**Robot vacuum cleaner with a rinsed roller mop**

**Who it is for**
- Homes with hard floors, rugs, pets and raised door thresholds, whose owners want floors vacuumed and wet-mopped daily without helping.
- We mould plastic appliance parts and assemble them. Our moulds can have side slides, but no unscrewing or collapsing cores. Line staff do no hand fitting or adjusting.

**Volume and cost**
- 200,000 a year; factory cost about €200, battery included.

**Targets**
- Turns round between chair legs 400 mm apart; cleans under furniture 110 mm high.
- At most 6.5 kg.
- 75 W at 14.4 V, for 60 minutes.
- Cleans at 0.25 m/s; crosses 35 mm thresholds unaided.
- Maps rooms in the dark, seeing all round in the open.
- Sealed suction of 25 kPa; long hair must not stop it.
- Sweeps to within 15 mm of a room's corner; mops to within 15 mm of a wall.
- Mop presses on the floor with at least 8 N.
- Crosses carpet with 8 mm pile without wetting it.
- Room for 150 ml of dust, 80 ml of clean and 100 ml of dirty water.

**Fits our existing dock** (from the robot's centre, at floor level)
- Charge contacts: at the rear, 75.5 mm high, 83 mm apart, 20 V.
- Fresh water: rear centre, 33 mm high, 0.3 bar.
- Dust is drawn out below through 23 x 50 mm, its middle 27.5 mm behind and 59 mm left.
- Air is blown in below through 11.5 x 11 mm, 24 mm behind and 96.5 mm right.
- A pin rises 141 mm behind and 8.3 mm left to release dirty water.

**Standards**
- IEC 60335-2-2; IEC 62133-2 for the battery.

---

## What the brief loads

At the 6.5 kg limit the robot weighs 64 N, or 32 N on each driven side. The hard cases are lifting that weight at a threshold, fitting a mop with its own movements under 110 mm, and reaching walls and corners from a body that must turn in 400 mm.

## Round body, moving tools

| Question | Option that loses | Why | Choice |
|---|---|---|---|
| Body | Square front, 352 wide | Its corners sweep 2 x √(176² + 176²) = 498 mm | Round, 352.6 over the bumper strip |
| All-round view | Fixed turret, 22.5 high | Leaves 87.5 for the body; the mop's slide alone reaches 88.4 | Lidar turret that sinks 22.5 |
| Mop at walls | Fixed roller | At 75 behind centre the shell is 157 wide to each side, at least 19 short of the wall | Roller that shifts 40 sideways |
| Corners | Fixed side brush | Ends 30 short of the corner | Brush on an arm that swings 35° |
| Thresholds | Larger wheels | With a friction of 1, a 35 step needs a radius of 35 / (1 - cos 45°) = 119 | 71 mm wheels, dropping arms, and legs |
| Hair | Brush held at both ends | Hair has no free end to leave by | Two brushes held at the left only |

The dock fixes much of the rest. Dirty water sits at the rear over the pin, with clean water above it. The bin lies mid-body beside the dust port. The battery goes forward, between caster and brushes.

## Getting over a threshold

Each wheel's gear case is itself an arm, pivoted 62 mm ahead of the axle. A 26° swing raises the chassis 27 mm at the axle. A leg on the wheel's axis is 54 mm long and ends in a 24 mm roller. Turned down, it raises the axle another 30 mm. Five gears of 0.6 module along the leg drive its roller from the wheel's axle, so the robot still has traction on its legs. The caster goes down 16 mm.

| Axis | Needed at 6.5 kg | Given |
|---|---|---|
| Leg | 32 N x 54 mm = 1.7 N m | 2 N m; 22 mm planetary gearmotor through 44:14 |
| Arm, up | 32 N x 62 mm / 88 mm = 23 N in the cord | 27 N at the drum |
| Arm, down | 32 N x 55 mm / 78 mm = 23 N | 27 N |
| Caster | About 16 N, if the centre of mass is 30 mm ahead of the axle | 25 N; M4 screw |
| Wheels | About 11 N to roll and to drag the mop (estimate) | 2 x 0.35 N m / 35.5 mm = 20 N |
| Mop lift | 9 N of spring and about 5 N of weight | 30 N |

The wheel motor turns at 5,300 rpm. Four stages give 66.5:1, so the wheel turns at 80 rpm and the robot runs at 0.30 m/s.

Tooth stress settles the gear materials. At the peak of 0.8 N m, the last wheel pinion carries 0.8 / 0.0144 = 56 N, or about 73 MPa. That is too much for acetal, so this gear is sintered bronze and its mate is zinc. The second gear sees about 27 MPa and the first about 12; both are acetal. At 3.5 N m the leg's pinion sees about 140 MPa, so the leg's gears are sintered steel.

## A mop that washes itself

The roller is 260 mm long and 46 mm across. Twelve nozzles wet it. A steel scraper and a fluted silicone roller stand 1.6 to 1.9 mm in the pile. Wrung-out water runs through the scraper's slots into a closed trough, and a pump draws it to the dirty tank.

The mop hangs on two rods under a slider. Two springs of 0.15 N/mm, still compressed 16 mm at the floor, give 4.8 N. With about 0.5 kg of hanging weight the press is about 10 N. There are 3 mm of travel left below the floor, so springs and weight set the force, not the stop. For carpet the mop rises 14 mm, and a curved shield turns 135° to close under it.

## Dust and air

Two opposed brushes run at 1,200 rpm from one motor; the cost aim rules out a second. The deck rides up over obstacles by up to 5 mm. Air passes the bin, a pleated filter and a 45 W fan, then a silencer with foam in its mouth, which keeps the jet off the boards.

## Pieces at 200,000 a year

| Pieces | Material | Process and what it asks |
|---|---|---|
| Chassis | PC-ABS V0 | Moulded; two slides close the mop bay's ends |
| Shell, covers, bumper, tanks, mop hood | PC-ABS | Moulded; 0.55° draft, rounded inside corners in tanks |
| Lid, bin, shield, turret neck | PC | Moulded |
| Wheel cases, gearbox, caster fork | PA6-GF30 | Moulded; hold pressed pins and bearings |
| Light gears, slider, caster wheel | Acetal | Moulded |
| Leg gears, drums, the side brush's pinions | Sintered steel | Pressed and sintered |
| Mop coupling, shield pinion | Sintered stainless steel | Pressed; they work in the wet |
| Case lids, thighs, shins, axle gear | Zinc | Die-cast; 1.8° draft |
| Heat spreader | Aluminium A380 | Die-cast |
| Tyres, brush vanes | TPU | Moulded, the vanes over their core |
| Tank plug, drain valve | Silicone | Pressed |
| Scraper, knee plate | Stainless steel 304 | Blanked |
| Pivot, guide and roller pins | Steel C10C | Cold-headed |
| Flat seals | Foam, EPDM | Die-cut |

Without unscrewing cores, lead-screw nuts are heat-set M4 inserts and plastic joints use tapping screws. Without hand fitting, the shell and its lid are each located by one hole and one slot, and the slot takes up unlike shrinkage.

## Bought units and wiring

Motors, fan, pumps, lidar, cameras, sensors and the 4S2P pack are bought. Eleven small gearmotors share one frame size. Twelve positioning axes home against stops and then count motor encoders, which saves end switches.

The main board lies round the turret, above battery and caster, on a cast heat spreader; a second board serves mop and water. Sockets on a board differ wherever their pin-outs do. The mop's two hoses lie in loops long enough for 17 mm down and 40 mm out.

## Building and servicing

Wheel, brush, side-brush and caster modules are built aside and go into the chassis, followed by mop, clean tank, boards and turret. Then come shell and bumper, and from below the battery and covers. The owner lifts out the bin, pulls the dirty tank backwards and unclips the brush guard. The roller draws out sideways after a push and a quarter turn, but only with the mop let down.

## Check against the brief

| Target | Verdict |
|---|---|
| 400 mm gap; 110 mm height | Met: 352.6, apart from the side brush's soft bristles; 97.5 with the turret down |
| 6.5 kg | Met: 5.8 kg |
| 75 W at 14.4 V | To be tested: nameplates of the units that run while cleaning add up to about 77 W before pumps and processor, so the controller must cap the fan's speed where the whole robot draws 75 W |
| 60 minutes | Met on ratings: 6.4 Ah x 14.4 V / 75 W = 74 min |
| 0.25 m/s | Met at 14.4 V: 0.30; at about 12.2 V it falls to 0.25, so the pack must cut off above that or the gearing change; to be tested |
| 35 mm threshold | To be tested: the lift at the axle is 57 mm, but balance decides whether the nose rises: the centre of mass must be worked out against the leg rollers through the climb |
| Mapping in the dark | To be tested; the lidar looks out over the lid, but the keys' lead shades a strip to the rear, whose width has to be worked out and which the robot must fill in by turning |
| 25 kPa | To be tested at the mouth with the fan so capped; uncapped it is rated 30. By the fan laws 25 takes about 45 x (25 / 30)^1.5 = 34 W, and with 36 W for the other units and pumps that leaves 5 W for processor and losses; a power budget must show that it suffices |
| Hair | To be tested |
| Corner, 15 mm | Met: about 4 |
| Wall, 15 mm | Met: 10, set by the roller's end cap |
| 8 N on the floor | To be tested; about 10 expected |
| Dry carpet, 8 mm pile | Shield clears the floor by 9.3; drips to be tested |
| 150 ml dust | Met as room, about 165; how well it packs above the inlet's lip is to be tested; only about 85 lies below, so the inlet needs a flap if the rest falls back |
| 80 and 100 ml water | Met: about 98, and about 115 below the dirty tank's vent |
| Dock positions | Met: contacts 75.5 high, 83 apart; water 33 high; dust port 23 x 50 at 27.5 and 59; air port 11.5 x 11 at 24 and 96.5; valve at 141 and 8.3 |
| Mould and line limits | No moulded threads; each piece's way out of its mould, the tolerance chains and the output for 200,000 a year aren't shown yet and need working out |
| Standards | To be tested |
| €200 | Not costed, and a priced parts list is due before release; served by the single brush motor, shared gearmotors and homing on stops |

Two weak spots stay open. Exhaust air leaves through gaps in the body, as there is no grille; if their area proves too small for the fan, the shell needs one. No axis has a brake; screws and high ratios must hold, and any leg or winch that runs back unpowered must get one.

A third is a hazard. Cliff, bumper and current signals stop the drives, but none of them is sure to notice hair or a child's fingers in the brushes. So the turret's key must also become the stop button: a press on either half is to clear a flip-flop on the main board, which cuts the supply to all drives directly, without waiting for a controller. This isn't in the model yet: there a controller holds the drives' switch on. They must stay off after the key is let go, until the robot is started anew or, by a second, long press, told to let its mop down. Whether the legs then still hold the robot up has to be tested.

design.py (build123d, millimetres) builds the pieces and their assembly, and ends with product, the parts list, where each made piece names the folder of its shop programs. Its other words: bodies: what moves as one, the first standing still; joins: how the copies of a body hold; joints: a tree, each at 0 in the pose drawn; stops: copies that meet at the end of a range; couples: gears, screws, belts and cables; rolls: how it runs on the floor; springs: their two ends; cables: drawn only; order: each copy with the way it comes from, and how far; show: about six seconds of the product at work; along: threaded on before the wire is fixed; bends: pressed aside as the other moves; limbs: a latch, tab or flap that bends as part of its piece; yearly: how many are made in a year; spec: the ratings, loads, sizes and flows of such a product; drives: what moves each axis. Part 1 of 5:

FILE: design.py
"""Round robot vacuum with a rinsed roller mop, climbing legs and a sinking lidar turret. x is forward, y to its left."""
import functools
import math

from build123d import *


DRAFT, PIN_DRAFT, DIE_DRAFT = 0.55, 0.8, 1.8  # on every moulded wall over 3 mm deep; on core pins; on die castings
SHUT_OFF, LEAST_SHUT_OFF = 4, 3  # the lean of faces on which the halves of a mould shut; where room is short
GATE_ROOM = 0.6  # left free over the stub of a pin gate
WALL = 3
NUT_SEAT, HANGER_D = 4.92, 4  # for heat-set inserts M4; the rods that the mop hangs on
PILOT, CLEAR = 2.4, 3.2  # for tapping screws 2.9
SMALL_PILOT, SMALL_CLEAR = 1.7, 2.5  # for tapping screws 2.2
PIN_FIT, FINE_FIT = 0.03, 0.02  # a pin's press in plastic; that of 2 mm pins, and of pins in zinc
SLIP = 0.03  # a sintered hub slides onto its gearmotor's flat and is held with retaining compound, so that no press force goes through the gears
LEAD_IN = 0.3  # at the mouths of seats and pin holes
COVE = 0.9  # in the inside corners of tanks, bin and housings: half their wall
PIN_FLOAT, SHELL_FLOAT = 0.3, 1  # to each side, in slots that take up unlike shrinkage: between near pins, and across the body

# ---- Body
BODY_R, BODY_H = 175, 97.5
SHELL_R, SHELL_WALL, SHELL_BOTTOM, SHELL_END = 174, 2.4, 20.5, -14
BELLY, TAIL_BELLY = 10.5, 13  # undersides of the front and the rear cover
DECK, DECK_TOP = 22, 24.5  # the chassis's floor
DECK_R, DECK_REAR_R = 165, 171
DECK_COVE = 1.4  # in the corners of the mop's bay, which ties the chassis's two halves together
ROOF, ROOF_TOP = 54.5, 56.5  # over battery and caster
TOP, TOP_FACE, TOP_SEAT = 89, 92.6, 90.4  # the top shell's plate
LID, LID_TOP, LID_FRONT_R = 92.9, 96, 165.8
LID_PEGS, MAGNET_H, MAGNET_Z = [(-60, 120), (-60, -120)], 2, 92.5
SHELL_GATE = (-83, 118)  # on the rib under the lid
BAY_FRONT, BAY_REAR, BAY_TOP = -42.4, -114, 86  # the mop's bay
BAY_SHELF = 68
WELL_IN, WELL_MID, WELL_OUT, WELL_FRONT, WELL_TIP = 107, 134, 155.7, 45, 68  # wheel and leg wells
TOP_POSTS = [(x, s * y) for x, y in ((139, 70), (77, 136.5), (-24, 162), (-123, 96)) for s in (1, -1)]
BAY_POST = (52, 38)
ARCH_SCREW = (-74, -150.6)  # holds the shell over the mop's way out
MAGNETS = [(x, s * y) for x, y in ((100, 100), (-95, 110)) for s in (1, -1)]
FRONT_SCREWS = [(111, -47), (118, 29), (90.5, 119), (77.5, -89), (63, -127), (-35.5, 100.5), (-35.5, -100.5)]
REAR_SCREWS = [(x, s * y) for x, y in ((-122, 108), (-143, 40)) for s in (1, -1)]
COVER_SEAT, REAR_SEAT = 17.5, 15.6  # where the covers' screw heads bear
DUST_PORT, AIR_PORT = (-39, -16, 34, 84), (-29.5, -18, -102, -91)  # the dock draws the dust out of the first, and blows air into the second
DRAIN_X, TAIL_X, TAIL_Z, TAIL_D = -138, -155, 15, 13
WEEP_HOLE, TAIL_NOTCH, LABEL = (-130, 75), (-164.7, 12), (74, 99, -43, 43)  # under the clean water's pump; the grip under the dirty tank, its depth and half its width; the rating plate's field
VALVE, VALVE_BORE, VALVE_SEAT, VALVE_LEDGE, VALVE_LIFT = (DRAIN_X - 3, 8.3), 5, 27.4, 38, 2  # the dirty tank's plunger, over the drain port

# ---- Bumper and sensors
BUMPER_END, BUMPER_BOTTOM, BUMPER_IN, BUMPER_LIP, BUMPER_TRAVEL = -3, 26, 171.2, 169.3, 3
STRIP_BOTTOM, STRIP_R, STRIP_SCREW_R, STRIP_BOSS_TOP = 23, 176.3, 168.7, 31.2
LONG_STRIP_SCREWS, SHORT_STRIP_SCREWS = (-13, 28, 56, 82), (-62.5, -82)  # degrees from the nose
NOTCH_FROM, NOTCH_TO, NOTCH_TOP = -59, -30, 41.5  # the side brush's way out
BUMPER_TABS, TAB_Z = (-145, -77.8, 77.8, 145), 85.4
BUMPER_SPRING_Y, BUMPER_SPRING_Z, BUMPER_SPRING_X = 56, 35.5, (138, 160)
CAMERA_Z, CAMERA_Y, BEZEL_W, BEZEL_H, POD_W, POD_H, POD_R = 60.5, 32, 126, 41, 87, 21, 170.5
CAMERA_FEET, CAMERA_FOOT_Z = [(150, 12.5), (150, -12.5)], 62
EDGE_X, EDGE_Z, EDGE_W, EDGE_H = 40.5, 49.5, 28, 38  # the edge sensor's opening
EDGE_POST, EDGE_POST_TOP = (18.5, -160), 34
CLIFFS = [(146, 51, 19), (146, -51, -19), (0, 161.5, 90), (0, -161.5, 90)]  # x, y, the way that their long side faces
CARPET_SENSOR = (128.5, -40)
SPEAKER_X, SPEAKER_Z, SPEAKER_PITCH, SPEAKER_SLOTS = -39, 59.5, 3.2, (11, 16, 18, 16, 11)

# ---- Wheel and leg module, in its own frame: u forward, v up from the axle, w outward from the case's inner face
WHEEL_D, WHEEL_W, WHEEL_Y, WHEEL_BLOCKS = 71, 21, 119, 30
AXLE_Z, AXLE_D = WHEEL_D / 2, 10.01  # k5 in bearings 6800
CASE_Y, CASE_FLOOR, CASE_RIM, CASE_LID = 130.2, 1.8, 13.5, 15.3
LAYER_A, LAYER_B, LAYER_C, GEAR_W = 2.1, 5.6, 9.2, 3.2
GEAR_GATE = 3.8  # the radius at which a moulded gear is fed, clear of its thrust pad
LAYER_TOP = LAYER_B + GEAR_W
WHEEL_STAGES = [(0.8, 36, 12, 85), (0.7, 38, 12, 58), (0.6, 36, 12, 10), (0.5, 28, 12, 3)]  # module, wheel, pinion, heading; from the axle back to the motor
LEG_MODULE, LEG_TEETH, IDLER_TEETH, LEG_PINION_TEETH = 1, 44, 20, 14
LEG_TRAIN = (33, 34.5, 12)  # headings from the axle to the idlers and the motor
ARM_PIVOT, ARM_DROP = (62, 2), 26
WINCH, DRUM_R, SPRING_PEG, SPRING_W = (-13, 43), 3.2, (57, 42), 21
CASE_SCREWS, SUNK_SCREWS = [(48, 42), (14, 50.3)], [(27, -13), (-19, -23.3)]
BLOCK_FEET = [(54.5, 110), (69.5, 120), (54.5, 120), (69.5, 110)]  # two screws, two pegs
LEG_SWING, LEG_LENGTH, KNEE, KNEE_FOLD, ROLLER_D = 110, 54, 24, 30, 24
LEG_BACK, LEG_FACE, LEG_OUT, KNEE_SCREWS = 15.6, 17.2, 19.9, [(12, 9.5), (12, -9.5)]
TIP_MODULE, TIP_TEETH, TIP_GEAR_W = 0.6, (20, 20, 20, 30, 20), 2.4  # from the wheel's axle over the knee to the leg's roller
TIP_LAYER, KNEE_PLATE_W, KNEE_PLATE_T, ROLLER_HUB_D, ROLLER_W, ROLLER_BORE = LEG_OUT + 0.1, LEG_OUT + TIP_GEAR_W + 0.2, 0.8, 19, 8, 4.1
KNEE_SPRING_U, KNEE_SPRING_V, KNEE_SPRING_W = (4, 20), 14, 19
ARM_SPRING_X, PIVOT_BORE = -39.6, 5.03
DROP_SWITCH = (-23.5, 96.65, 41.5)  # sees the winch of an arm that hangs

# ---- Caster
CASTER_X, CASTER_TRAIL, CASTER_D, CASTER_W, CASTER_WELL, CASTER_LIFT = 131.6, 9.6, 26, 23, 49, 16
CASTER_GUIDES, CASTER_SCREW = [(143, 25), (143, -25)], (141.5, 0)

# ---- Main brushes
BRUSH_XS, BRUSH_Z, BRUSH_D, BRUSH_Y, BRUSH_LIFT, BRUSH_TWIST = (17, 47), 15.5, 29.6, (-80, 68), 5, 150
BRUSH_MID = sum(BRUSH_XS) / 2
BRUSH_DROP = 2.2
GUARD, GUARD_BOTTOM, GUARD_FLOOR, GUARD_RIM = (-12, 70.3, -103, 103), 6.8, 8.7, 13.5
MOUTH, GUARD_TEETH, GUARD_HOOKS, GUARD_PADS = (1.2, 62.8, -81.5, 68.5), (-44, -16, 12, 40), (-46, 42), (-72, -32, 23, 63)
HOUSING_END, HOUSING_TIP, HOUSING_ROOF, THROAT = 72, -96, 33.5, (23, 41, -26, 14)
BRUSH_GUIDES, BRUSH_SCREW = [(BRUSH_MID, 58), (BRUSH_MID + 4, -58)], (BRUSH_MID + 1, 41)
LIFT_PIN, LIFTER_TOP = (BRUSH_SCREW[0] + 8.4, BRUSH_SCREW[1]), 48
BRUSH_MODULE, BRUSH_TEETH, BRUSH_IDLER_TEETH, BRUSH_STAGE = 0.6, 14, 30, (0.5, 54, 10, 12)  # first stage: module, wheel, pinion, its small gear
GEARBOX_RIM, GEARBOX_SCREWS = 10.6, [(BRUSH_MID, 13.5), (-3, 31), (51, 37), (19.5, 55)]
GEARBOX_FIXINGS = [(-2.6, 13), (60, 29)]
BRUSH_TRAIN = (130, 128)  # headings from the rear idler to the compound gear and on to the motor

# ---- Side brush
SIDE_BRUSH, SIDE_HUB_D, SIDE_REACH, SIDE_HEADING, SIDE_OFFSET = (91.5, -114.5), 26, 72, 5, 11
SIDE_ARM, SIDE_ARM_HEADING, SIDE_SWING, SIDE_LIFT, SIDE_WAY = 44.8, 230, 35, 10, 22
ARM_BOTTOM, ARM_RIM, ARM_TOP, SIDE_PLATE = 25, 33.3, 35.3, 38
PINION_MODULE, PINION_TEETH, SECTOR_TEETH, SECTOR_HEADING = 0.6, 18, 72, 165
SIDE_GUIDES, SIDE_SCREW, ARM_SCREWS = [(129, -67), (85, -61)], (116.5, -60), [(SIDE_ARM, 11.5), (SIDE_ARM, -11.5)]

# ---- Mop, in its own frame: u forward and w up from the roller's axis, y as the robot's
MOP_X, MOP_Z, MOP_D, MOP_L, MOP_LIFT, MOP_SHIFT = -75, 36.5, 46, 260, 14, 40
MOP_FLOAT = 3  # travel left under the floor, so that the springs and not the stop set its force
CORE_D, CORE_BORE, TUBE_D, TUBE_END = 36, 32, 29, 52  # the roller's tube, and the drive tube inside it
HOOD_IN, HOOD_OUT, HOOD_END, HOOD_BOTTOM, END_PLATE = 28.5, 31.3, 134.3, -12, 2
SHIELD_IN, SHIELD_OUT, SHIELD_FROM, SHIELD_TO, SHIELD_TURN = 25.8, 27.2, 212, 332, 135
RING_TEETH, SHIELD_PINION_TEETH, SHIELD_GAP = 84, 32, (101, 208)  # the gap clears the floor while the shield is open
SHIELD_MOTOR_W, SHIELD_MOTOR_Y = PINION_MODULE * (RING_TEETH + SHIELD_PINION_TEETH) / 2, 125.8
FLUFFER, FLUFFER_D, FLUFFER_Y = (-28.4, -5.5), 15, (-122, 92.3)
END_SCREWS = [(18, 28), (-18, 28)]
CAP_RING_D, CAP_SEAM, BUTTON_D, BUTTON_TRAVEL = 37, 0.2, 23, 1.5
NOZZLES, NOZZLE_U, NOZZLE_HOSE_Y = 12, -13.8, 84
TRAY_U, TRAY_Y, TRAY_BOTTOM, TRAY_RIM, TRAY_WALL = (-28.6, -23.2), (-122.6, 129.4), 2.3, 8.8, 1.1  # the dirty water's trough
SCRAPER_U, SCRAPER_W, SCRAPER_T = -19.8, 7.4, 0.6  # its edge stands 1.6 in the pile, as the fluffer's flutes do
PIPE, PIPE_D, PIPE_WALL, PIPE_W = (sum(TRAY_U) / 2, 86), 3, 0.3, (TRAY_BOTTOM + TRAY_WALL + 0.8, 29)  # dips to 0.8 over the trough's floor
HANGERS, MOP_SPRINGS, MOP_CORD = [(-33, -36), (-33, 54)], [(-1.7, -41), (-1.7, 59)], (-3, 10)  # (u, y); springs and cord act over the roller, so the rods bear no moment
HANGER_HEAD, HANGER_BUSH, MOP_SPRING_SEAT = 4.5, (5.5, 4), 32  # the height of the rods' heads; their bushes, outside and long
SLIDER_Z, SLIDER_Y, RAIL_Z, RAIL_US, SHIFT_U = 75, (-51, 69), 82.5, (23, -18), 11
SLIDER_WINCH, RAIL_D, RAIL_END = (-6.2, 3), 8, (6, 3)  # the rails' spigots are 6 x 3

# ---- Turret
TURRET_X, TURRET_D, NECK_D, TURRET_TOP, TURRET_LIFT, CAP_BOTTOM, RING_BOTTOM = 95, 66, 56, 120, 22.5, 110, 117.3
FACE_D, KEY_D = 60, 34
TURRET_GUIDES, TURRET_SCREW, CARRIAGE_FLOOR, CARRIAGE_RIM = [(114, 35), (114, -35)], (115, 51), 80.5, 93
LIDAR_SCREWS = [(0, 19), (16.5, -9.5), (-16.5, -9.5)]
CAP_SCREWS = [(0, 21), (0, -21)]
KEY_WAY = (5.4, 9, 1.5, (-22.5, 0))  # passes the plug of the keys' lead

# ---- Air, water and electrics
BIN, BIN_BOTTOM, BIN_TOP = (-35.8, 56, -36, 27), 45.5, 91
BIN_DECK, BIN_DECK_TOP, BIN_OUTLET = 41, 43, (-33, -10, -17, 24)
BIN_LID_SEAL = (-1.55, -3.75, 2)  # its edges from the bin's outline, and its thickness
BIN_HOOK_Y, BIN_HOOK_W, BIN_CATCH = -4.5, 12, 82  # the lid's two hooks, and the height at which they catch
BIN_BAY_SCREWS = [(-28, -30), (-27, 70), (70.5, -61)]
FAN_X, FAN_Z, FAN_D, FAN_Y, FAN_FEET = -12, 62, 52, (-42.5, -88), [(22, -50), (22, -80)]
FAN_INLET = 26
SILENCER, SILENCER_Z, SILENCER_FOAM = (FAN_X + 30, 31.4, -46.5, -71), (56, 87.5), 6
FAN_SEAL = (38, FAN_INLET, 4.5)  # outside, inside, thickness
FILTER_AT, FILTER_HALF = (FAN_X + 3, 68.5), 22
FILTER_SEAL = (42.6, 42, 3, 1.5, 66.8)  # wide, high, its frame, thickness; height of its middle
BATTERY, BATTERY_BOTTOM = (68, 105, -50, 84), 17
SPREADER_Z, SOC_AT = 73.5, (103, 84)
BOARD_Z, BOARD_POSTS, BOARD_ROOF_POSTS = 78, [(80, 110), (124, 76), (76.5, -76)], [(78, 46), (78, -45), (139.5, -14.5)]
MOP_BOARD_Z, MOP_BOARD_POSTS = 75.5, [(-93, -100), (-51, -100), (-66, -143)]
PANEL_Y, PANEL_TOP, STRIP_TOP, CONTACT_Y, CONTACT_Z = 68, 66, 83.5, 41.5, 75.5
DIRTY_TANK, DIRTY_Z, FILL_Z, INLET = (-128, -160, 56), (25.5, 62.5), 33, (-30, 55)
PORTS, BUSH, SLEEVE = [INLET, (0, FILL_Z)], (9, 5.4, 5), (20, 17, 10)  # the dirty tank's ports; outside, bore and length of their seals, and of the pumps' mounts
CLEAN_Z, CLEAN_POSTS, CLEAN_NIPPLES = (68, 91), [(-123, 66), (-123, -66)], [(-122.5, 14), (-122.5, 36)]
PUMPS = [(-128, 81), (-128, -81)]
HATCH = (20, 34, 8, (-145, -30))  # the dirty tank is washed out through it
DIRTY_VENT, CLEAN_VENT = (30, 58), (-130, 0)
PLUG_HATCH = (-84, -52, -141, -123)  # under the lid: the leads of the speaker and the contacts are plugged in here once the shell is on

SIDE, NOSE = Plane.XZ, Plane.YZ  # sketch planes: (x, z) looking at the right side, with heights along -y; (y, z) with heights along x


# ================================================================ sketches and features
def polar(r, angle, centre=(0, 0)):
    return centre[0] + r * math.cos(math.radians(angle)), centre[1] + r * math.sin(math.radians(angle))


def heading(a, b):
    return math.degrees(math.atan2(b[1] - a[1], b[0] - a[0]))


def disc(d, *centres):
    return [Face(Wire.make_circle(d / 2, Plane((*c[:2], 0)))) for c in centres or [(0, 0)]]


def outline(corners, r=0):
    area = sum(a[0] * b[1] - a[1] * b[0] for a, b in zip(corners, [*corners[1:], corners[0]]))
    face = Face(Wire.make_polygon(corners if area > 0 else corners[::-1]))
    return [face.fillet_2d(r, face.vertices()) if r else face]


def rect(x0, x1, y0, y1, r=0, grow=0):
    (x0, x1), (y0, y1) = sorted((x0, x1)), sorted((y0, y1))
    return outline([(x0 - grow, y0 - grow), (x1 + grow, y0 - grow), (x1 + grow, y1 + grow), (x0 - grow, y1 + grow)], r)


def centred(w, h, r=0, at=(0, 0), angle=0):
    return placed(rect(-w / 2, w / 2, -h / 2, h / 2, r), at, angle)


def hexagon(across, r=0):
    return outline([polar(across / math.sqrt(3), 60 * k) for k in range(6)], r)


def placed(sketch, at=(0, 0), angle=0):
    return [Location((*at[:2], 0), (0, 0, angle)) * f for f in sketch]


def belt(*circles, grow=0):
    """The outline of a belt round circles (x, y, r), given anticlockwise."""
    circles = [(x, y, r + grow) for x, y, r in circles]
    pairs = list(zip(circles, [*circles[1:], circles[0]]))
    normals = [heading(a, b) - math.degrees(math.acos((a[2] - b[2]) / math.dist(a[:2], b[:2]))) for a, b in pairs]
    edges = []
    for (a, b), before, n in zip(pairs, [normals[-1], *normals], normals):
        edges.append(Edge.make_three_point_arc(*(polar(a[2], before + (n - before) % 360 * t, a) for t in (0, 0.5, 1))))
        edges.append(Edge.make_line(polar(a[2], n, a), polar(b[2], n, b)))
    return [Face(Wire(edges))]


def slot(d, at, datum, play):
    """A hole that is drawn out by `play` toward the datum and away from it."""
    return belt(*((*polar(s * play, heading(at, datum), at), d / 2) for s in (1, -1)))


def sector(r0, r1, a0, a1, centre=(0, 0)):
    arcs = [[polar(r, a, centre) for a in (a0, (a0 + a1) / 2, a1)] for r in (r1, r0)]
    return [Face(Wire([Edge.make_three_point_arc(*arcs[0]), Edge.make_line(arcs[0][2], arcs[1][2]), Edge.make_three_point_arc(*arcs[1][::-1]), Edge.make_line(arcs[1][0], arcs[0][0])]))]


def faces_of(result):
    return [f for shape in (result if isinstance(result, list) else [result]) for f in shape.clean().faces()]


def merged(sketch):
    return faces_of(sketch[0].fuse(*sketch[1:]))


def less(sketch, cutters):
    return [g for f in sketch for g in faces_of(f.cut(*cutters))]


def common(sketch, other):
    return [h for f in sketch for g in other for h in faces_of(f.intersect(g) or [])]


def ring(outer, inner, *centres):
    return less(disc(outer, *centres), disc(inner, *centres))


def d_bore(d, flat):
    return less(disc(d), rect(flat - d / 2, d, -d, d))


def teeth(module, count, shift=0.0):
    """A spur gear of 20 degrees, with a tooth on +x and the backlash of moulded teeth."""
    pitch, alpha = module * count / 2, math.radians(20)
    base, tip, root = pitch * math.cos(alpha), pitch + module * (1 + shift), pitch - module * (1.25 - shift)
    involute = lambda r: math.tan(a := math.acos(min(1, base / r))) - a
    half = lambda r: math.degrees((math.pi / 2 + 2 * shift * math.tan(alpha) - 0.1) / count + involute(pitch) - involute(r))
    edges = []
    for k in range(count):
        a = 360 * k / count
        up, down = ([polar(r, a + way * half(r)) for r in (root, (root + tip) / 2 + 0.1 * module, tip)] for way in (-1, 1))
        edges += [Edge.make_three_point_arc(*up), Edge.make_line(up[2], down[2]), Edge.make_three_point_arc(*down[::-1]), Edge.make_line(down[0], polar(root, a + 360 / count - half(root)))]
    return [Face(Wire(edges))]


def meshing(angle, count, other, way):
    """The angle at which a gear of `other` teeth, lying toward `way`, meshes with one of `count` teeth at `angle`."""
    return way + 180 + 180 / other - (angle - way) * count / other


def extruded(sketch, z0, z1, draft=0.0, plane=Plane.XY):
    """Solids with the sketch's outline at z0, which narrow toward z1 by the draft."""
    solids = []
    for face in sketch:
        solid = Solid.extrude(Pos(0, 0, z0) * face, (0, 0, z1 - z0))
        if draft:
            walls = [f for f in solid.faces() if abs(f.normal_at().Z) < 0.5]
            solid = solid.draft(walls, Plane((0, 0, z0), z_dir=(0, 0, math.copysign(1, z1 - z0))), draft)
        solids.append(plane.location * solid)
    return solids


def turned(section, at=(0, 0), plane=Plane.XY):
    """A solid of revolution about z, from a section of (r, z) corners; a corner with a third number lies on an arc between its neighbours."""
    points, edges, k = [(p[0], 0, p[1]) for p in [*section, section[0]]], [], 0
    while k < len(section):
        arc = len(section[(k + 1) % len(section)]) > 2
        edges.append(Edge.make_three_point_arc(*points[k:k + 3]) if arc else Edge.make_line(*points[k:k + 2]))
        k += 1 + arc
    return plane.location * Pos(*at[:2]) * Solid.revolve(Face(Wire(edges)), 360, Axis.Z)


def boss(sketch, z0, z1, plane=Plane.XY, draft=DRAFT):
    add(extruded(sketch, z0, z1, draft, plane))


def pocket(sketch, z0, z1, plane=Plane.XY, draft=DRAFT):
    add(extruded(sketch, z0, z1, draft, plane), mode=Mode.SUBTRACT)


def basin(sketch, mouth, floor, r=COVE, plane=Plane.XY, draft=DRAFT):
    """A pocket whose floor is rounded into its walls."""
    for room in extruded(sketch, mouth, floor, draft):
        add(plane.location * room.fillet(r, room.edges().group_by(Axis.Z)[-(floor > mouth)]), mode=Mode.SUBTRACT)


def cove(builder, z, *sketches, r=COVE):
    """Rounds the roots of the walls that stand at height z on these outlines."""
    outlines = [Pos(0, 0, z) * wire for sketch in sketches for face in sketch for wire in face.wires()]
    level = builder.edges().filter_by_position(Axis.Z, z - 0.01, z + 0.01)
    fillet([edge for edge in level if any(wire.distance_to(edge @ 0.5) < 0.05 for wire in outlines)], r)


def footed(sketch, z0, z1, ground, r=COVE):
    """A boss whose root is rounded into the floor, as far as the floor's outline `ground` reaches."""
    with BuildPart() as wall:
        plate(centred(500, 500), z0 - 1, z0)
        boss(sketch, z0, z1)
        cove(wall, z0, sketch, r=r)
    return wall.part & Compound(extruded(merged(ground + sketch), z0, z1))


def plate(sketch, z0, z1, plane=Plane.XY):
    boss(sketch, z0, z1, plane, 0)


def hole(sketch, z0, z1, plane=Plane.XY):
    pocket(sketch, z0, z1, plane, 0)


def pilots(d, centres, mouth, floor, plane=Plane.XY):
    """Deep holes for tapping screws: drafted, and d across half-way down."""
    pocket(disc(d + abs(mouth - floor) * math.tan(math.radians(PIN_DRAFT)), *centres), mouth, floor, plane, PIN_DRAFT)


def lead_in(d, centres, mouth, way, plane=Plane.XY):
    """Chamfers the mouths of bores that run from there along z, the way given."""
    deep = mouth + way * (LEAD_IN + 0.55)
    add([turned([(0, mouth), (d / 2 + LEAD_IN, mouth), (d / 2 - 0.55, deep), (0, deep)], at, plane) for at in centres], mode=Mode.SUBTRACT)


def pillars(centres, z0, z1, under, ground=None):
    """Hollow screw pillars that stand at z0 and are cored from the face `under` them."""
    add(footed(disc(9.4, *centres), z0, z1, ground) if ground else extruded(disc(9.4, *centres), z0, z1, DRAFT))
    pocket(disc(6, *centres), under, z1 - 9)
    pilots(PILOT, centres, z1, z1 - 9.5)


def both(sketch):
    return sketch + [-f.mirror(Plane.XZ) for f in sketch]


def mirrored(part):
    with BuildPart() as other:
        add(part)
        mirror(about=Plane.XZ, mode=Mode.REPLACE)
    return other.part


def spur(module, count, width, bore, shift=0.0):
    with BuildPart() as gear:
        plate(teeth(module, count, shift), 0, width)
        hole(bore, 0, width)
        for mouth, way in ((0, 1), (width, -1)):
            lead_in(bore[0].bounding_box().size.Y, [(0, 0)], mouth, way)
    return gear.part


# ================================================================ standard parts and bought units
def pan_screw(d, length, head, high, point):
    with BuildPart() as screw:
        add(turned([(0, -length), (d / 2 - point * 0.45, -length), (d / 2, point - length), (d / 2, 0), (head / 2, 0), (head / 2, 0.5 * high), (0.32 * head, high), (0, high)]))
        hole(merged(centred(0.55 * head, 0.12 * head) + centred(0.12 * head, 0.55 * head)), 0.45 * high, high)  # cross recess
    return screw.part


def make_screw(length=9.5):  # ISO 7049 ST2.9
    return pan_screw(2.9, length, 5.5, 2.4, 2.3)


def make_small_screw():  # ISO 7049 ST2.2 x 6.5
    return pan_screw(2.2, 6.5, 4.2, 1.8, 1.75)


def make_machine_screw(d, length):  # ISO 7045, set with thread locker
    head, high = {1.6: (3.2, 1.3), 2: (4, 1.6), 2.5: (5, 2.1), 3: (5.6, 2.4)}[d]
    return pan_screw(d, length, head, high, 0.12 * d)


def make_dowel(d, length):  # ISO 2338; those that are pressed into plastic are knurled at that end
    with BuildPart() as dowel:
        plate(disc(d), 0, length)
        chamfer(dowel.edges().filter_by(GeomType.CIRCLE), 0.1 * d)
    return dowel.part


def sleeve(outer, inner, z0, z1):
    with BuildPart() as tube:
        plate(ring(outer, inner) if inner else disc(outer), z0, z1)
    return tube.part


BEARINGS = {"6800": (10, 12.9, 19, 5), "684": (4, 5.6, 9, 4), "683": (3, 4.3, 7, 3)}  # bore, between the rings, outside, width


def make_inner_ring(name):
    bore, between, _, width = BEARINGS[name]
    return sleeve(between, bore, 0, width)


def make_outer_ring(name):
    _, between, outside, width = BEARINGS[name]
    return sleeve(outside, between + 0.06, 0, width)


def make_lift_nut():  # heat-set insert M4 x 6
    return sleeve(5, 4, -6, 0)


def make_magnet():
    return sleeve(6, 0, 0, MAGNET_H)


N20_SCREWS, N20_LONG, N20_SHAFT = [(4.5, 0), (-4.5, 0)], 24, 8.2  # the N20 gearmotor's face: two M1.6 at 9, boss 4
N20_ENCODER = 3.5  # what its Hall board and magnet disc add


def n20_holes(at, angle=0):
    return placed(disc(4.4) + disc(1.8, *N20_SCREWS), at, angle)


def make_n20_motor(encoder=True):
    with BuildPart() as motor:
        plate(centred(12, 10), 0, -9)  # gearbox
        plate(common(disc(12), centred(13, 10)), -9, -N20_LONG)
        if encoder:
            plate(disc(4), -N20_LONG, -N20_LONG - 2)
            plate(centred(12, 10, 2), -N20_LONG - 0.6, -N20_LONG - 1.6)
            plate(disc(7.6), -N20_LONG - 2, -N20_LONG - N20_ENCODER)
        else:
            plate(centred(0.4, 1.8, at=(4, 0)) + centred(0.4, 1.8, at=(-4, 0)), -N20_LONG, -N20_LONG - 2)  # terminals
        hole(disc(1.6, *N20_SCREWS), 0, -3)
        hole(disc(3.06), 0, -5)
    return motor.part


def motor_shaft(d, length, flat=0.0, inside=5.0, shoulder=1.0):
    with BuildPart() as shaft:
        plate(disc(d), -inside, length)
        if flat:
            hole(rect(flat - d / 2, d, -d, d), shoulder, length)
        chamfer(shaft.faces().sort_by(Axis.Z)[-1].edges(), 0.2)
    return shaft.part


def make_n20_shaft():
    return motor_shaft(3, N20_SHAFT, 2.5)


def make_n20_screw(length):
    with BuildPart() as screw:
        add(turned([(0, -5), (1.5, -5), (1.5, 0.5), (2, 0.5), (2, length - 0.4), (1.6, length), (0, length)]))
    return screw.part


def can_motor(d, length, boss_d, shaft, apart, thread, encoder=False, gearbox=0):
    with BuildPart() as motor:
        plate(disc(d), 0, -length)
        fillet(motor.edges().filter_by(GeomType.CIRCLE), 0.6)
        if gearbox:
            hole(ring(d + 1, d - 0.8), -gearbox, -gearbox - 0.6)
        plate(disc(boss_d), 0, 1.5)
        if encoder:  # Hall board and magnet disc
            plate(disc(4), -length, -length - 3)
            plate(centred(d - 6, 14, 2), -length - 0.8, -length - 2)
            plate(disc(11), -length - 2.6, -length - 5)
        else:
            plate(centred(0.5, 2.5, at=(d / 2 - 4, 0)) + centred(0.5, 2.5, at=(4 - d / 2, 0)), -length, -length - 3)  # terminals
        hole(disc(thread, (0, apart / 2), (0, -apart / 2)), 0, -4)
        hole(disc(shaft + 0.06), 1.5, -10)
    return motor.part


def make_wheel_motor():  # 370 can: two M3 at 17
    return can_motor(24.4, 31, 6.4, 2, 17, 3, encoder=True)


def make_leg_motor():  # 22 mm planetary gearmotor: two M2 at 17
    return can_motor(22, 58, 10, 4, 17, 2, encoder=True, gearbox=27)


def make_mop_motor():
    return can_motor(22, 55, 10, 4, 17, 2, gearbox=24)


def make_brush_motor():  # 385 can: two M2.5 at 16
    return can_motor(27.7, 38, 10, 2.3, 16, 2.5)


def make_fluffer_motor():  # 10 mm planetary gearmotor
    with BuildPart() as motor:
        plate(disc(10), 0, -27)
        chamfer(motor.edges().filter_by(GeomType.CIRCLE), 0.4)
        hole(disc(3.06), 0, -5)
    return motor.part


def make_fan():
    """Brushless blower with its driver: the inlet lies on z = 0, the outlet looks along +x."""
    long = FAN_Y[0] - FAN_Y[1]
    with BuildPart() as fan:
        add(turned([(13, 0), (19, 0), (FAN_D / 2, 5), (FAN_D / 2, 24), (19, 26), (19, long), (0, long), (0, 20), (24, 20), (24, 6), (13, 2)]))
        plate(rect(0, 30, 8, 25.5), 6, 22)
        hole(rect(10, 30, 10, 23.5), 8, 20)
        for x, y in FAN_FEET:
            plate(rect(15, x - FAN_X + 4, -13, -10), FAN_Y[0] - y - 4, FAN_Y[0] - y + 4)
        add(turned([(13, 0), (13, 2), (24, 6), (24, 20), (0, 20), (0, 0)]), mode=Mode.SUBTRACT)
        hole(disc(CLEAR, *[(x - FAN_X, FAN_Y[0] - y) for x, y in FAN_FEET]), 9.9, 14, SIDE)
        hole(disc(3.06), 20, 36)
    return fan.part


def make_impeller():
    with BuildPart() as impeller:
        add(turned([(0, 7), (3, 7), (7, 16), (22, 17.5), (22, 19), (1.5, 19), (1.5, 36), (0, 36)]))
        plate([f for k in range(9) for f in placed(centred(14, 0.8, at=(14, 0), angle=40), angle=40 * k)], 8, 18)
    return impeller.part


def make_battery():
    """Eight 18650 cells, two by two by two, with their protection board, in shrink sleeve."""
    x0, x1, y0, y1 = BATTERY
    with BuildPart() as pack:
        plate(centred(x1 - x0, ROOF - BATTERY_BOTTOM, 9), 0, y1 - y0)
        hole(centred(2, 1.2, at=(0, 18.75)) + centred(1.2, 2, at=(18.5, 0)) + centred(1.2, 2, at=(-18.5, 0)), 0, y1 - y0)
        plate(centred(10, 8, 0.5), y1 - y0, y1 - y0 + 3.4)  # its plug, reached from below
    return pack.part


def make_pump():
    with BuildPart() as pump:
        plate(disc(17), 0, 22)
        plate(centred(17, 17, 4), 22, 38)
        plate(ring(3.6, 2, (0, 4.5), (0, -4.5)), 38, 44)
        chamfer(pump.edges().sort_by(Axis.Z)[0], 0.6)
    return pump.part


def make_speaker():
    with BuildPart() as speaker:
        plate(disc(20), 0, 3.5)
        plate(disc(12), 3.5, 5.5)
        add(turned([(0, 0), (8.5, 0), (4, 1.5), (0, 0.8)]), mode=Mode.SUBTRACT)
    return speaker.part


def make_cliff_sensor():
    with BuildPart() as sensor:
        plate(centred(9, 20, 3.5), 0, 4.5)
        plate(centred(9, 23, 1), 4.5, 9.5)
        hole(disc(5.5, (0, 4), (0, -4)), 0, 1.6)
        add([turned([(0, 0.2), (1.5, 0.7, 0), (2.3, 1.6), (0, 1.6)], (0, y)) for y in (4, -4)])  # emitter and receiver
    return sensor.part


def make_carpet_sensor():
    with BuildPart() as sensor:
        add(turned([(0, 1), (6, 1), (6, 0), (8, 0), (8, 8.5), (9.5, 8.5), (9.5, 12), (0, 12)]))
    return sensor.part


def make_bumper_switch():
    """A slotted optical switch, whose beam crosses 8.5 ahead of its screw."""
    with BuildPart() as switch:
        plate(rect(-3.5, 11, -4, 4, 1), 0, 1.6)
        plate(both(rect(6, 11, 1.5, 3.8)), 1.6, 6.5)
        hole(disc(SMALL_CLEAR), 0, 2)
    return switch.part


def sensor_block(wide, high, thick):
    with BuildPart() as sensor:
        plate(centred(wide, high, 1), 0, thick)
        hole(centred(wide - 3, high - 3, 0.5), thick - 0.2, thick)  # its window
    return sensor.part


def make_drop_switch():
    return sensor_block(8, 6, 3)


def make_level_sensor():
    return sensor_block(12, 8, 2.4)


def make_dock_receiver():
    return sensor_block(8, 6, 2.4)


def make_vent_patch():
    return sleeve(8, 0, 0, 0.25)


def make_edge_sensor():
    """Line laser and its camera behind a black window, in the robot's frame."""
    with BuildPart() as sensor:
        plate(centred(EDGE_W - 1, EDGE_H - 2, 5, (EDGE_X, EDGE_Z)), 156.5, 167, SIDE)
        add(extruded(ring(400, 2 * 168.3), 0, 99), mode=Mode.SUBTRACT)
        pocket(less(centred(17.6, 27.6, 4, (EDGE_X, EDGE_Z)), centred(16.4, 26.4, 3.4, (EDGE_X, EDGE_Z))), 159.5, 170, SIDE, 0)
        plate(rect(EDGE_POST[0] - 3.5, EDGE_X - 5, -163, -156.5), EDGE_POST_TOP, EDGE_POST_TOP + 2.5)
        hole(disc(CLEAR, EDGE_POST), 0, 99)
    return sensor.part


def make_camera():
    """Two wide-angle cameras and their fill light on a metal bar, in the robot's frame."""
    with BuildPart() as camera:
        plate(centred(POD_W - 2, POD_H - 1, 3, (0, CAMERA_Z)), 158.8, 161, NOSE)
        for y in (CAMERA_Y, -CAMERA_Y):
            add(turned([(0, 153), (6.8, 153), (6.8, 164.6), (5.4, 166), (4, 166), (3.6, 165.2), (2, 165.9, 0), (0, 166.2)], (y, CAMERA_Z), NOSE))
        plate(centred(26, 3, 1, (0, CAMERA_Z - 5.5)) + centred(8, 3.6, 1.5, (0, CAMERA_Z + 0.5)), 161, 167.5, NOSE)
        plate([f for x, y in CAMERA_FEET for f in rect(x - 3.5, 159, y - 4, y + 4)], CAMERA_FOOT_Z, CAMERA_FOOT_Z + 2)
        hole(disc(CLEAR, *CAMERA_FEET), 0, 99)
    return camera.part


def make_lidar():
    with BuildPart() as base:
        plate(disc(50), 0, 12.5)
        hole(disc(2, *LIDAR_SCREWS), 0, 5)
        hole(disc(8.06), 4, 12.5)
        hole(rect(-26, -20.5, -5, 5), 0, 12.5)  # the cap's cable passes here
    return base.part


def make_lidar_head():
    with BuildPart() as head:
        plate(disc(8), 4, 13)
        plate(disc(36), 13, 24.5)
        hole(disc(7, (6, 19), (-6, 19)), 14, 20, NOSE)  # laser and receiver
    return head.part


def make_filter():
    with BuildPart() as cassette:
        plate(centred(2 * FILTER_HALF, 40, 2), 0, 9)
        hole([f for k in range(-4, 5) for f in centred(2.4, 34, at=(4 * k, 0))], 0, 7.5)  # pleats
        hole([f for k in range(-4, 4) for f in centred(0.8, 34, at=(4 * k + 2, 0))], 1.5, 9)
    return cassette.part


def make_elbow():  # spigot along z, hose tail along +y
    with BuildPart() as elbow:
        plate(disc(6), 0, 14)
        chamfer(elbow.edges().sort_by(Axis.Z)[-1], 0.6)
        plate(disc(4, (0, 3)), 0, -10, SIDE)
        hole(disc(3.4), 1.3, 14)
        hole(disc(2.6, (0, 3)), 0, -10, SIDE)
    return elbow.part


def headed_pin(d, length):
    """Its tip is knurled where it is pressed in."""
    with BuildPart() as pin:
        add(turned([(0, -length), (d / 2 - 0.4, -length), (d / 2, 0.4 - length), (d / 2, 0), (0.8 * d, 0), (0.8 * d, 1), (0.8 * d - 0.3, 1.3), (0, 1.3)]))
    return pin.part


def make_guide_pin():
    return headed_pin(4, 32)


def make_stem_pin():
    return headed_pin(4, 18)


def make_roller_pin():
    return headed_pin(4, 15.5)


def make_pivot_pin():
    return headed_pin(5, 28)


def make_hanger_rod():
    return headed_pin(HANGER_D, 47)


# coil springs: wire, outside, active coils, free length, fitted length, ends
SPRINGS = {"arm": (1, 7.5, 42, 57, SPRING_PEG[0] - 2 - ARM_SPRING_X, "hooks"), "knee": (0.4, 3.2, 22, 14.5, KNEE_SPRING_U[1] - KNEE_SPRING_U[0], "hooks"),
           "bumper": (0.5, 6, 12, 27, BUMPER_SPRING_X[1] - BUMPER_SPRING_X[0], "closed"), "mop": (0.6, 10, 9, 48, 18, "closed"), "button": (0.55, 8.2, 3, 11.5, 6, "closed"),
           "valve": (0.4, 5.4, 6, 13, VALVE_LEDGE - VALVE_SEAT - 1.6, "closed")}


def coil(name):
    wire, outer, _, _, fitted, _ = SPRINGS[name]
    return sleeve(outer, outer - 2 * wire, 0, fitted)


def make_arm_spring():
    return coil("arm")


def make_knee_spring():
    return coil("knee")


def make_bumper_spring():
    return coil("bumper")


def make_mop_spring():
    return coil("mop")


def make_valve_spring():
    return coil("valve")


def make_button_spring():
    return coil("button")


# ================================================================ body
SIDE_PIVOT = polar(SIDE_ARM, SIDE_ARM_HEADING + 180, SIDE_BRUSH)
SWING_MOTOR = polar(PINION_MODULE * (SECTOR_TEETH + PINION_TEETH) / 2, SECTOR_HEADING, SIDE_PIVOT)
BUMPER_SWITCHES = [(BUMPER_SPRING_X[0] - 5.5, s * BUMPER_SPRING_Y) for s in (1, -1)]
SWITCH_Z = 43
PEG_Y, PEG_SHOULDER = CASE_Y + SPRING_W, AXLE_Z + SPRING_PEG[1] - 1.5  # the arm springs' pegs on the chassis
BAY_WEBS = [(TOP_POSTS[6:], SLIDER_Z - 0.5), (CLEAN_POSTS, CLEAN_Z[0] - 10)]  # the pillars that hollow webs tie to the bay, and the webs' heights
BAY_GAP, SPEAKER_ROOM = (SLIDER_Y[0] - MOP_SHIFT - 4, 102.5), (BAY_FRONT - 30, -157, 46)  # the slider's opening between shelf and roof; the corner of the speaker's room
CORD_EYE = (-38, CASE_Y + 6)  # where an arm's lifting cord is knotted under the floor
ARM_STOP = polar(7.5, 225, polar(math.dist(ARM_PIVOT, WINCH), heading(ARM_PIVOT, WINCH) + ARM_DROP, (ARM_PIVOT[0], AXLE_Z + ARM_PIVOT[1])))  # where the winch's plate lands


def deck_circle(grow=0):
    return disc(2 * (DECK_R + grow), (-BUMPER_TRAVEL, 0))


def wells(rear, grow=0):
    g = grow
    return both(outline([(rear - g, WELL_IN - g), (WELL_FRONT + g, WELL_IN - g), (WELL_FRONT + g, WELL_MID - g), (WELL_TIP + g, WELL_MID - g), (WELL_TIP + g, WELL_OUT + g), (rear - g, WELL_OUT + g)]))


def side_brush_way(r):
    return belt((*SIDE_BRUSH, r), (*polar(190, -48), r))


def side_brush_opening():
    return merged(side_brush_way(SIDE_WAY) + disc(10, SIDE_PIVOT))


def cliff_outline(cliffs, grow=0):
    return [f for x, y, a in cliffs for f in centred(9 + 2 * grow, 20 + 2 * grow, 3.5 + grow, (x, y), a)]


def roof_outline(grow):
    x0, x1, y0, y1 = BATTERY
    return merged(rect(x0 - 0.4, x1 + 0.5, y0 - 0.5, y1 + 0.5, grow=grow) + rect(81, 95, y0 - 4, y0, grow=grow) + disc(48 + 2 * grow, (CASTER_X, 0)) + rect(x1, CASTER_X - 12, -16, 16, grow=grow)
                  + [f for x, y in CASTER_GUIDES for f in belt((x - 6, y / 2, 5), (x, y, 5), grow=grow)] + rect(x1, TURRET_SCREW[0] + 6.5, TURRET_SCREW[1] - 7.5, TURRET_SCREW[1] + 7.5, grow=grow))


def bay_rim():
    return extruded(disc(2 * DECK_REAR_R - 0.2), DECK_TOP, BAY_TOP + 1, DRAFT)[0]


def peg_window(floor):
    """The left arm's spring is hooked onto its peg through this window."""
    return extruded(rect(BAY_FRONT - 7, BAY_FRONT + 5, PEG_Y - 8, PEG_Y + 8, grow=0.8), BAY_TOP, floor, SHUT_OFF)[0]

def make_chassis():
    with BuildPart() as chassis:
        floor = merged(common(deck_circle(), rect(0, 200, -200, 200)) + common(disc(2 * DECK_REAR_R), rect(-200, SHELL_END - 4, -200, 200)) + rect(SHELL_END - 5, 15, -169, 169))
        brush_opening, dust_opening = merged(rect(-5.5, 65.4, -88, 93) + rect(-0.8, 63.8, HOUSING_TIP - 3.6, 0)), rect(BAY_FRONT + 3, DUST_PORT[1], DUST_PORT[2], 59)
        ground = less(floor, brush_opening + dust_opening + side_brush_opening() + disc(3, CORD_EYE, (CORD_EYE[0], -CORD_EYE[1])))
        plate(floor, DECK, DECK_TOP)
        # the hat over the mop: a high part on the left, a low shelf on the right, open between them for the slider
        add(footed(rect(BAY_REAR - WALL, BAY_FRONT + WALL, -180, 180), DECK_TOP, BAY_TOP, ground, DECK_COVE) & bay_rim())
        basin(rect(BAY_REAR, BAY_FRONT, -190, 190), DECK, BAY_TOP - WALL, DECK_COVE)
        pocket(rect(BAY_REAR - 4, BAY_FRONT + 4, -190, BAY_GAP[1]), BAY_TOP, BAY_TOP - 5)
        pocket(rect(BAY_REAR - 4, BAY_FRONT + 4, -190, BAY_GAP[0] - 5), BAY_TOP - 5, BAY_SHELF + WALL)
        add(extruded(rect(BAY_REAR - 1, BAY_FRONT + 1, -180, BAY_GAP[0]), BAY_SHELF - WALL, BAY_SHELF + WALL)[0] & extruded(disc(2 * DECK_REAR_R - 1.2), 0, 99)[0])
        basin(rect(BAY_REAR, BAY_FRONT, -190, 190), DECK, BAY_SHELF, DECK_COVE)
        pocket(rect(SPEAKER_ROOM[0], BAY_FRONT + 6, -190, SPEAKER_ROOM[1]), BAY_TOP, SPEAKER_ROOM[2])
        pocket(rect(-130, -30, SLIDER_Y[1], SLIDER_Y[1] + 3) + rect(-130, -30, SLIDER_Y[0] - MOP_SHIFT, SLIDER_Y[0] - MOP_SHIFT - 3), BAY_TOP - 5, SLIDER_Z)  # seats of the rail brackets
        # the arm springs' eyes drop over these pegs
        add(peg_window(PEG_SHOULDER - 3), mode=Mode.SUBTRACT)
        boss(both(rect(BAY_FRONT + 0.3, ARM_SPRING_X + 0.48, PEG_Y - 7, PEG_Y + 7)), DECK_TOP, PEG_SHOULDER)
        boss(both(rect(BAY_FRONT - 0.8, BAY_FRONT + 1.6, PEG_Y - 6.3, PEG_Y + 6.3)), BAY_SHELF + 1, PEG_SHOULDER)
        boss(both(rect(BAY_FRONT - 0.5, ARM_SPRING_X - 0.02, PEG_Y - 1.8, PEG_Y + 1.8, 0.8)), PEG_SHOULDER, PEG_SHOULDER + 5.5)
        # the hat over battery, caster and turret motor
        add(footed(roof_outline(2), DECK_TOP, ROOF_TOP, ground))
        pocket(roof_outline(0.3), DECK, ROOF)
        # walls behind the bumper, round the wells and round the emptying duct
        front = less(deck_circle(), deck_circle(-3.4))
        boss(common(front, sector(150, 180, 24, 63) + sector(150, 180, -30.5, -24) + sector(150, 180, -63, -60)), DECK_TOP, TAB_Z - 1.4)
        boss(merged(common(front, sector(150, 180, -14, 14)) + rect(CASTER_X + 24.8, 160, -7, 7)), DECK_TOP, 33)
        boss(both(rect(SHELL_END - 5, 13, 166, 169) + sector(DECK_REAR_R - 3.6, DECK_REAR_R - 0.2, 138, 152.5)), DECK_TOP, 85)
        boss(both(rect(BAY_FRONT + 1, WELL_FRONT + 2, WELL_IN - 2.2, WELL_IN)), DECK_TOP, 33)
        boss(both(rect(BAY_FRONT + 1, -2, 93.4, 96.8)), DECK_TOP, 70)
        # ribs under the floor
        ribs = [rect(-math.sqrt(157 ** 2 - y ** 2), BAY_REAR - 13, y - 1.2, y + 1.2) for y in (17, 24.5, 32, 48, 55.5, 63, 70.5, 78, 85.5)]
        ribs += [rect(BAY_FRONT + 5, GUARD[0] - 5, y - 1.2, y + 1.2) for y in (10, 17, 24)]
        boss(both(sum(ribs, [])) + [f for y in range(-85, -30, 7) for f in rect(BAY_FRONT + 5, GUARD[0] - 5, y - 1.2, y + 1.2)], DECK, TAIL_BELLY + WALL + 0.3)
        boss([f for y in range(90, 110, 7) for f in rect(GUARD[1] + 6, math.sqrt(140 ** 2 - y ** 2), y - 1.2, y + 1.2)] + [f for y in range(64, 86, 7) for f in rect(BATTERY[1] + 4, math.sqrt(142 ** 2 - y ** 2), y - 1.2, y + 1.2)], DECK, 16.5)
        duct = lambda g: outline([(BAY_FRONT + (1 if g else 0), BIN_OUTLET[2] - 2 - g), (BIN_OUTLET[1] + 2 + g, BIN_OUTLET[2] - 2 - g), (BIN_OUTLET[1] + 2 + g, BIN_OUTLET[3] + 2 + g), (DUST_PORT[1] + g, BIN_OUTLET[3] + 8 + g),
                                  (DUST_PORT[1] + g, 59 + g), (BAY_FRONT + (1 if g else 0), 59 + g)])
        boss(less(duct(2), duct(0)), DECK_TOP, BIN_DECK)
        boss(both(rect(ARM_PIVOT[0] - 3, ARM_PIVOT[0] + 3, WELL_IN - 5, WELL_IN - 2.6)), DECK_TOP, AXLE_Z + ARM_PIVOT[1])  # these keep the arms' pivot pins in
        # seats of the bumper's springs and switches
        boss(both(rect(BUMPER_SPRING_X[0] - 2.4, BUMPER_SPRING_X[0] + 0.1, BUMPER_SPRING_Y - 5, BUMPER_SPRING_Y + 5)), DECK_TOP, SWITCH_Z)
        boss([f for x, y in BUMPER_SWITCHES for f in belt((x, y, 2.8), (x + 2.5, y, 2.7))], DECK_TOP, SWITCH_Z)
        # pillars and bosses
        boss([f for p in TOP_POSTS[:4] for f in placed(rect(0, 5, -4.75, 4.75), p, heading((-BUMPER_TRAVEL, 0), p))] + both(rect(TOP_POSTS[4][0], SHELL_END - 4, TOP_POSTS[4][1] - 1, 167.2)), DECK_TOP, 83.5)  # webs to the walls
        for posts, top in BAY_WEBS:
            boss([f for x, y in posts for f in rect(x, BAY_REAR - 1, y - 4.75, y + 4.75)], DECK_TOP, top)
        pillars(TOP_POSTS, DECK_TOP, TOP, DECK, ground)
        pillars(BOARD_POSTS, DECK_TOP, SPREADER_Z, DECK, ground)
        pillars(BOARD_ROOF_POSTS, ROOF_TOP, SPREADER_Z, ROOF)
        pillars(BIN_BAY_SCREWS, DECK_TOP, BIN_DECK, DECK, ground)
        pillars(CLEAN_POSTS, DECK_TOP, CLEAN_Z[0], DECK, ground)
        for posts, top in BAY_WEBS:
            pocket([f for x, y in posts for f in rect(x, BAY_REAR - 3.6, y - 2.4, y + 2.4)], DECK, top - 2.5)
        boss(disc(9.4, *TURRET_GUIDES), DECK_TOP, 49.5)
        pocket(disc(6, *TURRET_GUIDES), DECK, 36.5)
        hole(disc(4 - PIN_FIT, *TURRET_GUIDES), 39, 50)
        boss(disc(8, *SIDE_GUIDES), DECK_TOP, 33)
        boss(disc(9, SIDE_SCREW), DECK_TOP, 35)
        boss(disc(8, *CASTER_GUIDES), ROOF_TOP, 62)
        boss(disc(6.4, EDGE_POST), DECK_TOP, EDGE_POST_TOP)
        boss(disc(6.4, *CAMERA_FEET), ROOF_TOP, CAMERA_FOOT_Z)
        boss(disc(5.2, *MOP_BOARD_POSTS), BAY_SHELF + 1, MOP_BOARD_Z)
        boss(disc(6.4, *FRONT_SCREWS), DECK, COVER_SEAT + 2)
        boss(disc(6.4, *REAR_SCREWS), DECK, REAR_SEAT + 2)
        plate(disc(6.4, *REAR_SCREWS[:2]) + both(rect(DIRTY_TANK[1] + 2, DIRTY_TANK[0] - 2, REAR_SCREWS[2][1] - 3, REAR_SCREWS[2][1] + 3, 2)), DECK_TOP, DIRTY_Z[0] - 0.1)  # the dirty tank's runners
        boss(both(rect(TAIL_X - 0.85, TAIL_X + 0.85, 5.3, 7.9)), DECK, TAIL_Z + 1.05)  # the tail roller's pin bears on these
        plate(disc(6.4, *FRONT_SCREWS[:4], *FRONT_SCREWS[5:]), DECK_TOP, DECK_TOP + 3)
        plate(cliff_outline(CLIFFS[2:], 1.5), DECK, DECK - 2)  # frames round the side cliff sensors
        plate(both(disc(PILOT - 0.1, *BLOCK_FEET[2:])), DECK_TOP, DECK_TOP + 2.5)
        boss([f for x, y in PUMPS for f in sector(9, SLEEVE[0] / 2 + 1.8, 66, 294, (x, y)) + rect(x + 9, BAY_REAR - 2, y - 1.2, y + 1.2)], DECK_TOP, DECK_TOP + SLEEVE[2])  # the pumps' seats
        pocket(disc(SLEEVE[0] - 0.4, *PUMPS), DECK_TOP + SLEEVE[2], DECK_TOP)
        for y, z in PORTS:  # the elbows' cradles
            boss(rect(DIRTY_TANK[0] + 2.5, BAY_REAR - 2, y - 2.2, y + 2.2), DECK_TOP, z - 2.1)
            plate(rect(DIRTY_TANK[0] + 8, BAY_REAR - 2, y - 1.9, y + 1.9), z - 3.4, z + 3)
            hole(disc(6.01, (y, z)), DIRTY_TANK[0] + 2, DIRTY_TANK[0] + 8, NOSE)
        boss(both(rect(DIRTY_TANK[0] + 2, -152, DIRTY_TANK[2] + 0.8, DIRTY_TANK[2] + 2.8)), DECK_TOP, 32)  # the dirty tank's guides
        # openings
        hole(wells(BAY_FRONT + 6.4), DECK - 3, DECK_TOP)
        hole(brush_opening + dust_opening + rect(DRAIN_X - 6, DRAIN_X + 6, -11.5, 11.5, 2), DECK - 3, DECK_TOP)
        hole(side_brush_opening(), DECK - 3, DECK_TOP)
        hole(cliff_outline(CLIFFS) + disc(16, CARPET_SENSOR) + both(disc(CLEAR, *BLOCK_FEET[:2]) + disc(1.6, CORD_EYE)), DECK - 3, DECK_TOP)
        hole(disc(PILOT, *FRONT_SCREWS, *REAR_SCREWS), 0, DECK_TOP + 3)
        pilots(PILOT, [EDGE_POST], EDGE_POST_TOP, DECK_TOP + 1)
        hole(disc(4 - PIN_FIT, *SIDE_GUIDES) + disc(4.4, SIDE_SCREW), DECK, 36)
        hole(disc(NUT_SEAT, SIDE_SCREW), 29, 36)
        pilots(SMALL_PILOT, BUMPER_SWITCHES, SWITCH_Z, SWITCH_Z - 6)
        hole(disc(PILOT, *CAMERA_FEET) + disc(4 - PIN_FIT, *CASTER_GUIDES) + n20_holes(CASTER_SCREW, 90) + n20_holes(TURRET_SCREW, 90), ROOF, 63)
        hole(disc(SMALL_PILOT, *MOP_BOARD_POSTS), BAY_SHELF, MOP_BOARD_Z)
        away = heading(TURRET_GUIDES[0], ARCH_SCREW)  # the turret's posts locate the shell, and the far screw finds its place in an open slot
        hole(belt((*polar(-SHELL_FLOAT, away, ARCH_SCREW), CLEAR / 2), (*polar(5, away, ARCH_SCREW), CLEAR / 2)), BAY_SHELF, MOP_BOARD_Z)
        hole(rect(83, 93, BATTERY[2] - 3.5, BATTERY[2] + 1, 2), ROOF, ROOF_TOP)  # cable ways
        hole(centred(6, 9.5, 2, (TURRET_SCREW[0] + 14, TURRET_SCREW[1] - 6)), DECK, DECK_TOP)
        pocket(rect(*AIR_PORT, 1), DECK, DECK_TOP + 5, draft=SHUT_OFF)  # the dock's air goes on through the silencer, the fan and the filter
        lead_in(4, TURRET_GUIDES, 49.5, -1)
        lead_in(4, SIDE_GUIDES, 33, -1)
        lead_in(4, CASTER_GUIDES, 62, -1)
        boss(both(rect(BAY_FRONT + 1, ARM_STOP[0] + 0.13, CASE_Y, CASE_Y + 3.2)), DECK, ARM_STOP[1])  # the arms drop onto these
    return chassis.part


def arch():
    """The opening through which the lowered mop goes out."""
    z = MOP_Z - MOP_LIFT
    return merged(common(disc(64.6, (MOP_X, z)), rect(-200, 0, z + 1, 99)) + outline([(-114.6, 19), (-42.6, 19), (-42.72, z + 1.5), (-106, z + 7.5), (-110.1, z + 2.8)]))


def speaker_slots():
    return [f for k, w in enumerate(SPEAKER_SLOTS) for f in centred(w, 1.8, 0.85, (SPEAKER_X, SPEAKER_Z + SPEAKER_PITCH * (k - 2)))]


def bin_hooks(out, grow=0):
    return rect(BIN[0] - out, BIN[1] + out, BIN_HOOK_Y - BIN_HOOK_W / 2 - grow, BIN_HOOK_Y + BIN_HOOK_W / 2 + grow)


def make_top_shell():
    with BuildPart() as shell:
        rear = rect(-200, SHELL_END, -200, 200)
        boss(common(disc(2 * SHELL_R), rear), SHELL_BOTTOM, TOP_FACE)
        pocket(merged(common(disc(2 * (SHELL_R - SHELL_WALL)), rect(-200, SHELL_END - SHELL_WALL, -200, 200)) + rect(SHELL_END - 9, 0, -169.4, 169.4)), SHELL_BOTTOM, TOP)
        plate(common(deck_circle(), rect(SHELL_END - 2, 200, -200, 200)), TOP, TOP_FACE)
        plate(common(less(deck_circle(), deck_circle(-2.2)), rect(20, 200, -200, 200)), TOP, TAB_Z + 1.4)  # holds the bumper's tabs down
        plate(both(centred(8, 12, 2, (CASE_SCREWS[1][0], CASE_Y + 6))), TOP, AXLE_Z + CASE_SCREWS[1][1] + 3)  # the body's weight lies on the arms here
        hole(arch(), 100, 190, SIDE)
        pocket(rect(-190, -150, -PANEL_Y - 0.9, PANEL_Y + 0.9), SHELL_BOTTOM, STRIP_TOP)
        hole(speaker_slots(), 160, 190, SIDE)
        hole(common(ring(400, 2 * SHELL_R - 7), rect(-200, 0, -26, 26)), TOP_FACE - 1.6, TOP_FACE)  # a finger gets under the lid here
        boss(common(belt((*ARCH_SCREW, 3.1), (*polar(SHELL_R, heading((0, 0), ARCH_SCREW)), 3.1)), disc(2 * SHELL_R - 3)), TOP, BAY_SHELF + WALL)
        pilots(PILOT, [ARCH_SCREW], BAY_SHELF + WALL, BAY_SHELF + 12)
        # under the lid
        plate(merged(less(ring(292, 285), rect(40, 200, -45, 45)) + disc(10, *MAGNETS)), TOP_FACE, LID)  # the lid lies on this rib
        hole(disc(6.05, *MAGNETS) + disc(4.4, LID_PEGS[0]) + slot(4.4, LID_PEGS[1], LID_PEGS[0], SHELL_FLOAT), LID, MAGNET_Z - MAGNET_H)
        hole(disc(TURRET_D + 1.5, (TURRET_X, 0)) + merged(rect(*BIN, 4, 0.9) + bin_hooks(3, 1)) + clean_outline(0.5) + rect(*PLUG_HATCH, 4), TOP - 3, LID)
        hole(disc(CLEAR, *TOP_POSTS, BAY_POST), TOP, LID)
        hole(disc(6.4, *TOP_POSTS, BAY_POST), TOP_SEAT, LID)
        hole(disc(4.2, TURRET_GUIDES[0]) + slot(4.2, TURRET_GUIDES[1], TURRET_GUIDES[0], PIN_FLOAT) + disc(4.6, TURRET_SCREW), TOP, TOP + 1.2)
    return shell.part


def make_lid():
    with BuildPart() as lid:
        plate(merged(common(disc(2 * (SHELL_R - 0.4)), rect(-200, SHELL_END + 2, -200, 200)) + disc(2 * LID_FRONT_R)), LID, LID_TOP)
        chamfer(lid.faces().sort_by(Axis.Z)[-1].edges(), 0.7)
        add(turned([(0, 90), (TURRET_D / 2 + 1, 90), (TURRET_D / 2 + 1, LID_TOP - 1), (TURRET_D / 2 + 2.5, LID_TOP), (0, LID_TOP)], (TURRET_X, 0)), mode=Mode.SUBTRACT)
        plate(disc(4, *LID_PEGS), LID, LID - 1.8)
        hole(disc(6.05, *MAGNETS), LID, MAGNET_Z + MAGNET_H)
        hole(disc(7, SHELL_GATE), LID, LID + GATE_ROOM)
    return lid.part


def side_brush_dish(lift, bottom):
    return turned([(0, 0), (50, 0), (50, bottom + lift - 0.4), (36, bottom + lift + 3.2, 0), (SIDE_WAY, 20.9 + lift), (0, 20.9 + lift)], SIDE_BRUSH)


def screw_cups(centres, skin, seat):
    """Cups for the screws of a bottom cover: they stand in its skin and reach up to the chassis's bosses."""
    for cup in extruded(disc(9.6, *centres), 5, seat + 2, DRAFT):
        add(cup & skin)
    pocket(disc(6.4, *centres), 5, seat)
    hole(disc(CLEAR, *centres), 5, DECK)
